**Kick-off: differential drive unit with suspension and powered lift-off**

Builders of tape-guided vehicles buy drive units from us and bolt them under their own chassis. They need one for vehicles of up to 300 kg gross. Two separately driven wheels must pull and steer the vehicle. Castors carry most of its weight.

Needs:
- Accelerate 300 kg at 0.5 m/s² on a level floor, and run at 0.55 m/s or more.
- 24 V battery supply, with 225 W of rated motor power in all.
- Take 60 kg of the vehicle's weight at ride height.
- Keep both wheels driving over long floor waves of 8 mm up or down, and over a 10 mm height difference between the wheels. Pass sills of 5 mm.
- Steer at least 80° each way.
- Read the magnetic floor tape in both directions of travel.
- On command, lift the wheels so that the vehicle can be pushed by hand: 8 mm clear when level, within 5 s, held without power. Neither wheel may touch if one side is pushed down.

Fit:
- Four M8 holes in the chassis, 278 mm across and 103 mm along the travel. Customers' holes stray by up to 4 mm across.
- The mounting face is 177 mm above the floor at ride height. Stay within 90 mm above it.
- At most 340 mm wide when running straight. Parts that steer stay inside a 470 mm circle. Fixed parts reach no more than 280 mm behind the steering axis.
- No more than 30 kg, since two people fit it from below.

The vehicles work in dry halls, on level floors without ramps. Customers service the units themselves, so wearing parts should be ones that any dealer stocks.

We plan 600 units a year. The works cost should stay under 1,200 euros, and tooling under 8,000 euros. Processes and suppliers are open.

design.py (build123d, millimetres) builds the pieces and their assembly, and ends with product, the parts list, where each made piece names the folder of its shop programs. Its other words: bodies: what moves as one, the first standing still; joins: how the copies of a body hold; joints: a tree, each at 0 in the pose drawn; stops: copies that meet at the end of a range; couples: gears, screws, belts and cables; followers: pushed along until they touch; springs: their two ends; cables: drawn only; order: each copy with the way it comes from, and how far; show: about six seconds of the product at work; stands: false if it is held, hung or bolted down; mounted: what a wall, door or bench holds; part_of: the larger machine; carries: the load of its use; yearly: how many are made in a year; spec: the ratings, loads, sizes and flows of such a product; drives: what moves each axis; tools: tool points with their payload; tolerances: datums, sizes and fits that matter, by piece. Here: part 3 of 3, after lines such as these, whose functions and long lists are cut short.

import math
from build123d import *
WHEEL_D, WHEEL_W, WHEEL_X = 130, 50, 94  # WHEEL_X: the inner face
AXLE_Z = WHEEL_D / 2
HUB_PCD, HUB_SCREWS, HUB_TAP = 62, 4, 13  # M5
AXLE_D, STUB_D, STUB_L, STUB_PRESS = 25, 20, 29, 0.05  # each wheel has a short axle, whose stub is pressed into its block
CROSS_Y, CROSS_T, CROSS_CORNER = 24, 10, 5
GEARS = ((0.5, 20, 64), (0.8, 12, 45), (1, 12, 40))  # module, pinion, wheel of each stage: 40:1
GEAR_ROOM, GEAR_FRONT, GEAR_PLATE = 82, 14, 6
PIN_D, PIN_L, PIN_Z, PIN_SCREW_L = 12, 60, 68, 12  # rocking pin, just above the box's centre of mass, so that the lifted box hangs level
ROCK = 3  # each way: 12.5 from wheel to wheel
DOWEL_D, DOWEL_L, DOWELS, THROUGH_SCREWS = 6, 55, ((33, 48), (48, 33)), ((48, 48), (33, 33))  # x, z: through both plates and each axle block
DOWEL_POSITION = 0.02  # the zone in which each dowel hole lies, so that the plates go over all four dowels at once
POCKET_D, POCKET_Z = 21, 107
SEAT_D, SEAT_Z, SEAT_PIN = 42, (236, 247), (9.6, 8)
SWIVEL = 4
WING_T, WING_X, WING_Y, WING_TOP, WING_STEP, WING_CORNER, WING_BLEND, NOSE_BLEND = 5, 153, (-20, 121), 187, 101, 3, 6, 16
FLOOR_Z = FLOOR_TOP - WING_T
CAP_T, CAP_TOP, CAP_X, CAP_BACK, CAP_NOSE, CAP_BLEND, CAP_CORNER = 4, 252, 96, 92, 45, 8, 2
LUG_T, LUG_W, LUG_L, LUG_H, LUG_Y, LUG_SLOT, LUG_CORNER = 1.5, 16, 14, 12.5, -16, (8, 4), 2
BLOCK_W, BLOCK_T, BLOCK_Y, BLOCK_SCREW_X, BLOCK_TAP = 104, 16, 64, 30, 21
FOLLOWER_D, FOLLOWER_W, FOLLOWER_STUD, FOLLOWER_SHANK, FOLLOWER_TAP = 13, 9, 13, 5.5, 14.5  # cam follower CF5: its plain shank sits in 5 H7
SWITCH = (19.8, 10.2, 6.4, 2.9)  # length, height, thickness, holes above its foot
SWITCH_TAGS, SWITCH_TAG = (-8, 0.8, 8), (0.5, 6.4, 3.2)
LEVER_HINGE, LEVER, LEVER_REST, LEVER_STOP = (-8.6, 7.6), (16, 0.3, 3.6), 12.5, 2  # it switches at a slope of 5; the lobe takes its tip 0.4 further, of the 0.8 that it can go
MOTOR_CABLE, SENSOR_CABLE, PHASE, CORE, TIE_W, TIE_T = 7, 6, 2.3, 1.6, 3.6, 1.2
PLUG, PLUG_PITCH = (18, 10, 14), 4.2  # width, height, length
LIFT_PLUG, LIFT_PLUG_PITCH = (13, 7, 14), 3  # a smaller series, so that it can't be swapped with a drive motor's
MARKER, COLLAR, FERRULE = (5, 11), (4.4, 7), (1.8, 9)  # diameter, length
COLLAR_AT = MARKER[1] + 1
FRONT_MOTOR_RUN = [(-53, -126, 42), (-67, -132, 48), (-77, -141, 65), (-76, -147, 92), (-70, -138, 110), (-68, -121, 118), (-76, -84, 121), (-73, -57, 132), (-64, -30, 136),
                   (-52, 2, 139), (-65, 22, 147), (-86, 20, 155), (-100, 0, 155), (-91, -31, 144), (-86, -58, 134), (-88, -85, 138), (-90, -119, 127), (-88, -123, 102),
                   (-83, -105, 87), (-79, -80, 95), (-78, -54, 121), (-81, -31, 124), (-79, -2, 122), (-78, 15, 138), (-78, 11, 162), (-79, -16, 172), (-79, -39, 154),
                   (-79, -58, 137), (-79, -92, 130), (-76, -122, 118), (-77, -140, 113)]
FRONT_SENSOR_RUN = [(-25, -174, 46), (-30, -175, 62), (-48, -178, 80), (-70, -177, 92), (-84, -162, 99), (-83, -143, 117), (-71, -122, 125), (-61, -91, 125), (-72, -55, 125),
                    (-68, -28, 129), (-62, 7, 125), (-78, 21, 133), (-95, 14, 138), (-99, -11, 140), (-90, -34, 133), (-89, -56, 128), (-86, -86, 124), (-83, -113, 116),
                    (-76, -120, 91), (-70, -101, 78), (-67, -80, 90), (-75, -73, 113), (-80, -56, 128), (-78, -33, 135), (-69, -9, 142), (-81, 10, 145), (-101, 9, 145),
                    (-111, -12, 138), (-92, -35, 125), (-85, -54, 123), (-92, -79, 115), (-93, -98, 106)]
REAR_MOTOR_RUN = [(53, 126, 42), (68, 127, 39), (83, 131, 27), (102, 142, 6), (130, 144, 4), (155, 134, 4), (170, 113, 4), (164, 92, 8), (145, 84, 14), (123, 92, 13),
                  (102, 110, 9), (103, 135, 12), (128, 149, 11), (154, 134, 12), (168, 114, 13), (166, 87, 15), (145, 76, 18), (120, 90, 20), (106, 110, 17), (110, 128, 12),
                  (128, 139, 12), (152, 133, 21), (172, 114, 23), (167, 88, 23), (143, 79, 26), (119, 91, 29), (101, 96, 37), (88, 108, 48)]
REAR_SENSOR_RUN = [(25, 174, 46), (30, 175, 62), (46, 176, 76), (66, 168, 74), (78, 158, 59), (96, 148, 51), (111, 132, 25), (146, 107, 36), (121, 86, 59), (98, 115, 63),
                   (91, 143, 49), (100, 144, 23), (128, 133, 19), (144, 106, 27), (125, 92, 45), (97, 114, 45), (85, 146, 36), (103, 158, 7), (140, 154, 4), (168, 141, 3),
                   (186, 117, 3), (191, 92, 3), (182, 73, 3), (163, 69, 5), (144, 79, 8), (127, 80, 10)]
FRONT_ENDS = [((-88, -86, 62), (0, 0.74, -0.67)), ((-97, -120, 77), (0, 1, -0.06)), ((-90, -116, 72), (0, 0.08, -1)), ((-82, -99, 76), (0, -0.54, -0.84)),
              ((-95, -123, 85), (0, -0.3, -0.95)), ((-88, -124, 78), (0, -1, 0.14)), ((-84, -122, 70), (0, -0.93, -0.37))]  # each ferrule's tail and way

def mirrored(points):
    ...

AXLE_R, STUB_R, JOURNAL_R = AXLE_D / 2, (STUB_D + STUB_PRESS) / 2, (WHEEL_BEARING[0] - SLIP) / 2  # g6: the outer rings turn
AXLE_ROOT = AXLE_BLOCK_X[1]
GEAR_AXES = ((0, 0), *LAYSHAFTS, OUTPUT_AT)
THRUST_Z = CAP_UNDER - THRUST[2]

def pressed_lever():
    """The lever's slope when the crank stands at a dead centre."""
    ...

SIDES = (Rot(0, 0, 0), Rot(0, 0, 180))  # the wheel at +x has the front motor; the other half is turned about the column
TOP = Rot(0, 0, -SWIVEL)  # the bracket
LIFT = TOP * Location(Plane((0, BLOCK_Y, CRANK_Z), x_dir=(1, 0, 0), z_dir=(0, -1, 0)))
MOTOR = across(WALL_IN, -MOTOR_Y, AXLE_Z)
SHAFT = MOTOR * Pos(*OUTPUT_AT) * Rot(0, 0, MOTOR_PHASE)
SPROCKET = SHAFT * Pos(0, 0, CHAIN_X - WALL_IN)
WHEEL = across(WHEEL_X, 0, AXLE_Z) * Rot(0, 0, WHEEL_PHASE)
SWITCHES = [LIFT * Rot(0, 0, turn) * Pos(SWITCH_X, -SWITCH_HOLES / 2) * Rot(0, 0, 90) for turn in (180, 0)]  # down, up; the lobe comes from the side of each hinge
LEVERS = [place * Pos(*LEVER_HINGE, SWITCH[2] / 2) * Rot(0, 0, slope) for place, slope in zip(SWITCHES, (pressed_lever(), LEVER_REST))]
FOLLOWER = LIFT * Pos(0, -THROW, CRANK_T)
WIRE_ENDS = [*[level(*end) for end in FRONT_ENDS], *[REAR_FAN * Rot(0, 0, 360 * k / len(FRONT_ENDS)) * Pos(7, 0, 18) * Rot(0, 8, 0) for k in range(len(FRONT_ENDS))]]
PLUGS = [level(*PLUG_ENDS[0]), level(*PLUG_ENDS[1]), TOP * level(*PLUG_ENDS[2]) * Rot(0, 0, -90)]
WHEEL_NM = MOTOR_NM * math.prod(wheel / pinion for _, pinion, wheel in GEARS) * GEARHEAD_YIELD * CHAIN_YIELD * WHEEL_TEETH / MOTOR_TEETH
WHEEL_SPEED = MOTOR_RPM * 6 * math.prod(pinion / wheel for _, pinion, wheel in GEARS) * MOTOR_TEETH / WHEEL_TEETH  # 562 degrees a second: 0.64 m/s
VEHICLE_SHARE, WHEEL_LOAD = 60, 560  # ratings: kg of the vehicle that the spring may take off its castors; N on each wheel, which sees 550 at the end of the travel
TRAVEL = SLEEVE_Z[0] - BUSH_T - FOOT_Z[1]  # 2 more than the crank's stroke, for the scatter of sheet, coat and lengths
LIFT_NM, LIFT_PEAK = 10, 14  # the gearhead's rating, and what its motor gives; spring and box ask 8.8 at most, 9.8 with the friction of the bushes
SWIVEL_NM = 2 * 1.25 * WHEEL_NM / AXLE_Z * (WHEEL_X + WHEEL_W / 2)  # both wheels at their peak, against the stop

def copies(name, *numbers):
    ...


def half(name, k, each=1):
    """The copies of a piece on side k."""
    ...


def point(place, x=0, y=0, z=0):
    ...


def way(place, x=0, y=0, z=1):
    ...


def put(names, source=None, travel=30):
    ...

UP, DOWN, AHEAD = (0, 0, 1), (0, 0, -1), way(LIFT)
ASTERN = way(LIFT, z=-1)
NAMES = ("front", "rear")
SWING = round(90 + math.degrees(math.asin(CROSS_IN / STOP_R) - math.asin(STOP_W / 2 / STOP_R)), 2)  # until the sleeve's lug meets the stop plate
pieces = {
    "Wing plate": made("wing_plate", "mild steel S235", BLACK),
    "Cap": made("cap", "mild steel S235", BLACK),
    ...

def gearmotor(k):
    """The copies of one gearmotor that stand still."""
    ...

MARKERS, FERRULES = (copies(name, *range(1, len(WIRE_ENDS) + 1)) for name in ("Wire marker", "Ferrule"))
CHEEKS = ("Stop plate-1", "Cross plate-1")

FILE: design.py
bodies = {
    "bracket": [],
    "crank": ["Crank-1", "Lift shaft-1", "Lift key-1", "Crank set screw-1", "Crank bearing inner-1", "Follower stud-1"],
    "roller": ["Follower roller-1"],
    "down lever": ["Switch lever-1"],
    "up lever": ["Switch lever-2"],
    "seat": ["Spring seat-1", "Thrust housing washer-1"],
    "cage": ["Thrust balls-1"],
    "column": ["Column-1", "Lifting disc-1", "Round nut-1", "Rocking pin-1", "Pin set screw-1"],
    "box": ["Frame-1", *CHEEKS, "Plug-1", "Plug-2", "Coil tie-1", "Lead tie-1", *MARKERS, *FERRULES, *copies("End washer", 2, 4), *copies("End screw", 2, 4), *gearmotor(0), *gearmotor(1), *(copy for k in (0, 1) for name, each in {
        "Pin bush": 1, "Wall washer": 4, "Wall screw": 4, "Top screw": 2, "End cover": 1, "Cover washer": 2, "Cover spring washer": 2, "Cover screw": 2, "Tape sensor": 1, "Sensor washer": 2, "Sensor screw": 2, "Upright": 1,
        "Upright screw": 1, "Axle block": 1, "Axle": 1, "Dowel": 2, "Through screw": 2, "Motor stud": 2, "Motor washer": 2, "Motor nut": 2, "Bolt washer": 2, "Motor bolt": 2,
        "Chain": 1, "Wheel bearing inner": 2, "Bearing spacer": 1}.items() for copy in half(name, k, each))],
}
joints = [
    {"name": "lift", "type": "hinge", "on": "bracket", "moves": "crank", "at": point(LIFT), "axis": AHEAD},
    {"name": "roller", "type": "hinge", "on": "crank", "moves": "roller", "at": point(FOLLOWER, z=FOLLOWER_W / 2), "axis": AHEAD},
    {"name": "down switch", "type": "hinge", "on": "bracket", "moves": "down lever", "at": point(LEVERS[0]), "axis": way(LEVERS[0], z=-1), "range": [round(pressed_lever() - slope, 2) for slope in (LEVER_REST, LEVER_STOP)]},
    {"name": "up switch", "type": "hinge", "on": "bracket", "moves": "up lever", "at": point(LEVERS[1]), "axis": way(LEVERS[1], z=-1), "range": [0, LEVER_REST - LEVER_STOP]},
    {"name": "column", "type": "turn-slide", "on": "bracket", "moves": "column", "at": [0, 0, FLOOR_Z], "axis": UP, "range": {"slide": [0, TRAVEL], "turn": [-SWING - SWIVEL, SWING - SWIVEL]}},
    {"name": "seat", "type": "hinge", "on": "bracket", "moves": "seat", "at": [0, 0, THRUST_Z], "axis": UP},
    {"name": "cage", "type": "hinge", "on": "seat", "moves": "cage", "at": [0, 0, THRUST_Z], "axis": UP},
    {"name": "rock", "type": "hinge", "on": "column", "moves": "box", "at": [0, 0, PIN_Z], "axis": [0, 1, 0], "range": [-ROCK, ROCK], "holds_by": "load"},  # the floor sets it
]
joins = [["Bearing pilot-1", "Cap-1", "press"], ["Crank bearing outer-1", "Lift block-1", "press"], ["Crank bearing inner-1", "Crank-1", "press"],
         *[[bush, "Sleeve-1", "press"] for bush in copies("Column bush", 1, 2)]]
couples, drives, halves = [], [{"joint": "lift", "by": ["Lift gearhead-1", "Lift shaft-1"], "rated": LIFT_NM, "peak": LIFT_PEAK, "speed": 60}], []

for k, (name, side) in enumerate(zip(NAMES, SIDES)):
    n, out = k + 1, way(side * MOTOR)
    train = [(f"{name} rotor", f"Rotor-{n}"), (f"{name} first gear", f"First gear-{n}"), (f"{name} second gear", f"Second gear-{n}"), (f"{name} shaft", f"Output shaft-{n}")]
    for (body, copy), axis in zip(train, GEAR_AXES):
        bodies[body] = [copy]
        joints.append({"name": body, "type": "hinge", "on": "box", "moves": body, "at": point(side * MOTOR, *axis, -GEAR_FRONT), "axis": out})
    bodies[f"{name} shaft"] += [f"Motor key-{n}", f"Motor sprocket-{n}", f"Sprocket set screw-{n}", f"End washer-{2 * k + 1}", f"End screw-{2 * k + 1}"]
    wheel = ("right wheel", "left wheel")[k]
    bodies[wheel] = [f"Wheel core-{n}", f"Tread-{n}", f"Wheel sprocket-{n}", *half("Hub screw", k, HUB_SCREWS), *half("Wheel bearing outer", k, 2)]
    joints.append({"name": wheel, "type": "hinge", "on": "box", "moves": wheel, "at": point(side * WHEEL, z=WHEEL_W / 2), "axis": [1, 0, 0]})
    couples.append({"follows": f"{name} shaft", "drive": wheel, "between": [f"Motor sprocket-{n}", f"Wheel sprocket-{n}"], "belt": f"Chain-{n}"})
    couples += [{"follows": fast[0], "drive": slow[0], "ratio": -large / small, "between": [fast[1], slow[1]], "unit": True} for fast, slow, (_, small, large) in list(zip(train, train[1:], GEARS))[::-1]]
    drives.append({"joint": wheel, "by": [f"Stator-{n}", f"Rotor-{n}"], "rated": round(WHEEL_NM, 1), "peak": round(1.25 * WHEEL_NM, 1), "speed": round(WHEEL_SPEED)})
    joins += [[f"Tread-{n}", f"Wheel core-{n}", "overmould"], [f"Pin bush-{n}", CHEEKS[k], "press"], *[[ring, f"Wheel core-{n}", "press"] for ring in half("Wheel bearing outer", k, 2)],
              *[[pin, f"Axle block-{n}", "press"] for pin in (f"Axle-{n}", *half("Dowel", k, 2))]]
    inward, shaft = way(side * MOTOR, z=-1), side * SHAFT
    halves += [
        put(half("Wall washer", k, 4), out), put(half("Wall screw", k, 4), out),
        {"group": f"{name} gearmotor", "steps": [put(gearmotor(k) + [copy for _, copy in train]), put(f"Motor key-{n}", way(shaft, 1, 0, 0))]}, put(f"@{name} gearmotor", DOWN, 110),
        put(half("Motor stud", k, 2), out), put(half("Motor washer", k, 2), out), put(half("Motor nut", k, 2), out),  # a gauge over shaft and axle sets the chain's centres while these four are tightened
        put(half("Bolt washer", k, 2), out), put(half("Motor bolt", k, 2), out),
        put(f"Motor sprocket-{n}", out, 40), put(f"End washer-{2 * k + 1}", out), put(f"End screw-{2 * k + 1}", out), put(f"Sprocket set screw-{n}", way(side * SPROCKET, 1, 0, 0), 20),
        {"group": wheel, "steps": [put(f"Wheel core-{n}"), {"put": [f"Tread-{n}"], "in_place": "poured"}, put([f"Wheel bearing outer-{2 * n}", f"Wheel bearing inner-{2 * n}"], inward, 50), put(f"Bearing spacer-{n}", inward, 40),
                                   put([f"Wheel bearing outer-{2 * n - 1}", f"Wheel bearing inner-{2 * n - 1}"], inward), put(f"Wheel sprocket-{n}", inward), put(half("Hub screw", k, HUB_SCREWS), inward)]},
        put(f"@{wheel}", out, 80), put(f"End washer-{2 * n}", out), put(f"End screw-{2 * n}", out), {"put": [f"Chain-{n}"], "in_place": "opened"},
        {"group": f"{name} end", "steps": [put(f"End cover-{n}"), put(f"Tape sensor-{n}", way(side, 0, 1, 0)), put(half("Sensor washer", k, 2), way(side, 0, -1, 0)), put(half("Sensor screw", k, 2), way(side, 0, -1, 0))]},
        put(f"@{name} end", way(side, 0, -1, 0), 70), put(half("Cover washer", k, 2), UP), put(half("Cover spring washer", k, 2), UP), put(half("Cover screw", k, 2), UP)]

# Every screw and nut of M4 and more goes in with medium threadlocker, and the chains are oiled; the order has no step for either
order = [
    put("Frame-1"),
    {"group": "gimbal", "steps": [
        put("Stop plate-1"), put("Pin bush-1", (0, 1, 0)),
        {"group": "column", "steps": [put("Column-1"), put("Rocking pin-1", (0, 1, 0), 70), put("Pin set screw-1", (1, 0, 0))]}, put("@column", (0, 1, 0)),
        *[step for k, side in enumerate(SIDES) for step in (
            {"group": f"axle {k + 1}", "steps": [put(f"Axle block-{k + 1}"), put(f"Axle-{k + 1}", way(side, 1, 0, 0), 40), put(half("Dowel", k, 2), way(side, 0, -1, 0), 60)]}, put(f"@axle {k + 1}", (0, 1, 0)))],
        {"group": "rear cheek", "steps": [put("Cross plate-1"), put("Pin bush-2", (0, -1, 0))]}, put("@rear cheek", (0, 1, 0)), put(copies("Through screw", 1, 2, 3, 4), (0, 1, 0), 60)]},
    put("@gimbal", DOWN, 210), put(copies("Top screw", 1, 2, 3, 4), UP),
    *halves,
    put(copies("Upright", 1, 2), UP), put(copies("Upright screw", 1, 2), UP),
    {"group": "bracket", "steps": [
        put("Wing plate-1"),
        {"group": "sleeve", "steps": [put("Sleeve-1"), put("Column bush-1", DOWN), put("Column bush-2", UP)]}, put("@sleeve", DOWN),
        put(copies("Sleeve screw", 1, 2, 3, 4), DOWN), put(copies("Sleeve nut", 1, 2, 3, 4), UP),
        {"group": "lift", "steps": [
            put("Lift block-1"), put(["Crank bearing outer-1", "Crank bearing inner-1"], AHEAD),
            put("Crank-1", AHEAD, 40),  # a tube through the spigot's bore backs the inner ring; the gearmotor's shaft slides in afterwards, and the crank is turned to its key
            {"group": "lift gearmotor", "steps": [put(["Lift gearhead-1", "Lift motor-1", "Lift motor cap-1", "Lift shaft-1"]), put("Lift key-1", UP)]}, put("@lift gearmotor", ASTERN, 40),
            put(copies("Gearhead screw", 1, 2, 3, 4), AHEAD), put("Crank set screw-1", UP), put(["Follower stud-1", "Follower roller-1"], AHEAD),
            put(["Limit switch-1", "Switch lever-1"], AHEAD), put(["Limit switch-2", "Switch lever-2"], AHEAD), put(copies("Switch screw", 1, 2, 3, 4), AHEAD)]},
        put("@lift", UP, 50), put(copies("Block washer", 3, 4), DOWN), put(copies("Block screw", 3, 4), DOWN)]},
    put("@bracket", UP, 120), put("Lifting disc-1", UP, 70), put("Round nut-1", UP, 50), put("Die spring-1", UP, 140), put("Spring seat-1", UP),
    put(["Thrust housing washer-1", "Thrust balls-1", "Thrust shaft washer-1"], UP),
    {"group": "cap", "steps": [put("Cap-1"), put("Bearing pilot-1", DOWN), put("Cable lug-1", UP), put("Lug screw-1", UP)]},
    put(copies("Block shim", 1, 2), UP), put("@cap", UP, 80),  # a press holds the cap down on the spring, by 21, until its screws are in; in service a threaded rod in the column does
    *[put(copies(name, 1, 2, 3, 4), UP) for name in ("Cap washer", "Cap spring washer", "Cap screw")],
    put(copies("Block washer", 1, 2), UP), put(copies("Block spring washer", 1, 2), UP), put(copies("Block screw", 1, 2), UP),
    *[put(copy, way(place), travel) for row, travel in ((MARKERS, 3), (FERRULES, 8)) for copy, place in zip(row, WIRE_ENDS)],
    *[put(copy, way(place), 10) for copy, place in zip(("Plug-1", "Plug-2", "Lift plug-1"), PLUGS)], {"put": ["Coil tie-1", "Lead tie-1"], "in_place": "tied"},
]


def cable(body, d, finish, points, first=None, last=None):
    """A cable through the points, which leaves and arrives along first and last."""
    points = [Vector(p) for p in points]
    legs = [(b - a).normalized() for a, b in zip(points, points[1:])]
    ways = [Vector(first) if first else legs[0], *(a + b for a, b in zip(legs, legs[1:])), Vector(last) if last else legs[-1]]
    return {"d": d, "finish": finish, "through": [[body, [round(v, 2) for v in p], [round(v, 3) for v in w.normalized()]] for p, w in zip(points, ways)]}


def heading(run):
    return tuple(Vector(run[-1]) - Vector(run[-2]))


def on_bracket(*points):
    return [point(TOP, *p) for p in points]


COLOURS = [f"{colour} plastic" for colour in ("red", "black", "blue", "green", "yellow", "#e0761a", "#6a3a8a", "white")]
# Rails, all from the vehicle's 24 V battery; the drivers, fuses and relays are the vehicle's:
#   drive 24 V, 25 A fuse: one brushless driver for each motor, 6 A rated, 10 A peak; 3 phases of 1.5 mm2 and 5 Hall wires (5 V, 20 mA) in a 7 mm cable to Plug-1 and Plug-2
#   lift 24 V, 5 A fuse, 2 A rated, 4 A peak: two wires of 0.75 mm2 from Lift plug-1 straight to the motor, which turns one way. A changeover relay with a diode across
#     the motor feeds it, and at rest shorts the armature, which stops the crank within 4 degrees
#   signals 24 V, 1 A fuse: one pole of Lift plug-1 feeds the commons of both limit switches. The controller puts the closed contact of one of them through to the relay's coil
#     (40 mA, with a diode) for 5 s at most, so that this switch drops the relay at its dead centre. The open contacts give 24 V to the inputs "down" and "up" (10 mA);
#     travel needs "down". Each tape sensor takes 0.1 A, in a 6 mm cable of 7 cores with ferrules
# The stop button, or a loss of power, drops a relay that cuts both motor rails and closes each drive motor's phases over resistors: 10 A at full speed,
# which stops 300 kg in 0.25 m. The motors have no holding brake and no fan; a vehicle for ramps needs a parking brake of its own.
# In the vehicle the coils are opened. The rear leads are tied to the holes above the window and come forward over the chain. All four then rise in one row between
# the uprights, where the bracket can't reach them (8 wide, open to the front), and go on to the cap's lug in a free loop of 250 that lies ahead of the nose.
cables = [cable("box", d, "black rubber", run) for d, run in ((MOTOR_CABLE, FRONT_MOTOR_RUN), (MOTOR_CABLE, REAR_MOTOR_RUN), (SENSOR_CABLE, FRONT_SENSOR_RUN), (SENSOR_CABLE, REAR_SENSOR_RUN))]
for run, place in zip((FRONT_MOTOR_RUN, REAR_MOTOR_RUN), PLUGS):
    cables += [cable("box", PHASE if k < 3 else CORE, colour, [run[-1], point(place, (k % 4 - 1.5) * PLUG_PITCH, (k // 4 - 0.5) * PLUG_PITCH)], heading(run), way(place)) for k, colour in enumerate(COLOURS)]
for k, place in enumerate(WIRE_ENDS):
    run = (FRONT_SENSOR_RUN, REAR_SENSOR_RUN)[k // len(FRONT_ENDS)]
    cables.append(cable("box", CORE, COLOURS[k % len(FRONT_ENDS)], [run[-1], point(place), point(place, z=COLLAR_AT + COLLAR[1] - 1)], heading(run), way(place)))
    cables[-1]["through"][1][2] = way(place)


def lift_pole(k):
    return point(PLUGS[2], (k % 4 - 1.5) * LIFT_PLUG_PITCH, (k // 4 - 0.5) * LIFT_PLUG_PITCH)


def tag(switch, k):
    """The tip of a switch's common (0), normally open (1) or normally closed (2) tag."""
    return point(SWITCHES[switch], SWITCH_TAGS[k], -SWITCH[3] - SWITCH_TAG[1], SWITCH[2] / 2)


def beside(switch, k):
    """Where the wire from that tag turns astern, beside the block."""
    return (2 * switch - 1) * (BLOCK_W / 2 + 3 + 2 * k), BLOCK_Y + 6, tag(switch, k)[2]


FROM_DOWN, FROM_UP = (way(switch, 0, -1, 0) for switch in SWITCHES)
LIFT_LEADS = [on_bracket((x, 232, 226), (x, 220, 229.5), (x, 170, 229.5), (x - 2, 132, 237), (x - 8, 100, 237), (x - 28, 90, 228), (x - 32, 92, 205), (x - 32, 104, 185)) for x in (-27, -25)]
cables += [cable("bracket", CORE, COLOURS[1 - k], [*lead, lift_pole(3 + 4 * k)], last=way(PLUGS[2])) for k, lead in enumerate(LIFT_LEADS)]
cables.append(cable("bracket", CORE, COLOURS[5], [tag(0, 0), *on_bracket((-54, 57, 200), (-52, 57, 176), (-38, 59, 163), (0, 59, 161), (38, 59, 163), (53, 59, 176)), tag(1, 0)], FROM_DOWN, FROM_DOWN))
cables.append(cable("bracket", CORE, COLOURS[5], [tag(0, 0), *on_bracket(beside(0, 0), (-55, 86, 198), (-55, 106, 179)), lift_pole(2)], FROM_DOWN, way(PLUGS[2])))  # the switches' supply
for k, colours in ((1, COLOURS[2:4]), (2, COLOURS[6:])):  # the open contacts, then the closed ones
    down = on_bracket(beside(0, k), (-55 - 2 * k, 90, 196 - 6 * k), (-55 - 2 * k, 106, 175))
    lane = BLOCK_Y + BLOCK_T + 2 * k  # the far switch's wires cross on top of the gearhead, out of the treads' way
    up = on_bracket(beside(1, k), *[(x, lane, z) for x, z in ((55 + 2 * k, 215), (40, 233), (15, 237), (-40, 237), (-49, 235), (-52, 226), (-52, 200))], (-52, 88 + 4 * k, 170 + 4 * k), (-60 + 3 * k, 108, 167 + 2 * k))
    cables += [cable("bracket", CORE, colours[n], [tag(n, k), *run, lift_pole(4 * k - 3 - n)], out, way(PLUGS[2])) for n, (run, out) in enumerate(((down, FROM_DOWN), (up, FROM_UP)))]

SPIN = round(SWING - 20) * (WHEEL_X + WHEEL_W / 2) / AXLE_Z

product = {
    "name": "24 V differential drive unit with suspension and lift",
    "yearly": 600,
    "part_of": "automated guided vehicle",
    "stands": False,
    "mounted": ["Wing plate-1"],
    "pieces": pieces,
    "bodies": bodies,
    "joins": joins,
    "joints": joints,
    "couples": couples,
    "drives": drives,
    "stops": [{"joint": "column.slide", "at": TRAVEL, "between": ["Column-1", "Column bush-1"]},
              *[{"joint": "column.turn", "at": end - SWIVEL, "between": ["Stop plate-1", "Sleeve-1"]} for end in (-SWING, SWING)],
              *[{"joint": "rock", "at": end, "between": [f"Axle block-{n}", "Column-1"]} for n, end in ((1, ROCK), (2, -ROCK))]],
    "followers": [{"joint": "column.slide", "between": ["Lifting disc-1", "Follower roller-1"], "toward": -1},  # off the floor only: in the vehicle the lowered roller is clear of the disc
                  {"joint": "down switch", "between": ["Switch lever-1", "Crank-1"], "toward": -1}, {"joint": "up switch", "between": ["Switch lever-2", "Crank-1"], "toward": -1}],
    "springs": [{"copy": "Die spring-1", "from": ["column", [0, 0, POCKET_Z]], "to": ["seat", [0, 0, SEAT_Z[0]]]}],
    "cables": cables,
    "order": order,
    "tolerances": {**{name: {"features": [{"at": [x, z, -CROSS_T / 2], "size": "H7", "position": DOWEL_POSITION} for x, z in mirrored(DOWELS)]} for name in ("Stop plate", "Cross plate")},
                   "Axle block": {"features": [{"at": [x, z, 0], "size": "H7", "position": DOWEL_POSITION} for x, z in DOWELS]},
                   "Axle": {"features": [{"at": [STUB_R, 0, AXLE_ROOT - STUB_L / 2], "size": "h6"}]}},  # only the stub's grip keeps the wheel on
    "show": [{"move": {"right wheel": 540, "left wheel": 540}, "seconds": 1.5},
             {"move": {"column.turn": round(SWING - 20), "right wheel": 540 - SPIN, "left wheel": 540 + SPIN}, "seconds": 1.2},
             {"move": {"column.turn": 0, "right wheel": 540, "left wheel": 540}, "seconds": 1.2},
             {"move": {"lift": 180}, "seconds": 3}, {"move": {"lift": 360}, "seconds": 3}],
    "tools": [{"on": "Wing plate-1", "at": [0, 0, WING_TOP], "payload_kg": VEHICLE_SHARE}],
    "carries": [{"on": ["Wing plate-1"], "newtons": 10 * VEHICLE_SHARE}],
    "spec": {"size": [None, None, CAP_TOP + LUG_H], "grams": 26500,
             "volts": 24, "watts": 225,
             "loads": [{"joint": wheel, "newton_metres": round(1.25 * WHEEL_NM)} for wheel in ("right wheel", "left wheel")] + [{"joint": "column.turn", "newton_metres": round(SWIVEL_NM)}]
             + [{"on": f"Tread-{n}", "newtons": WHEEL_LOAD, "way": list(UP), "at": [side * (WHEEL_X + WHEEL_W / 2), 0, 0]} for n, side in ((1, 1), (2, -1))]},
}
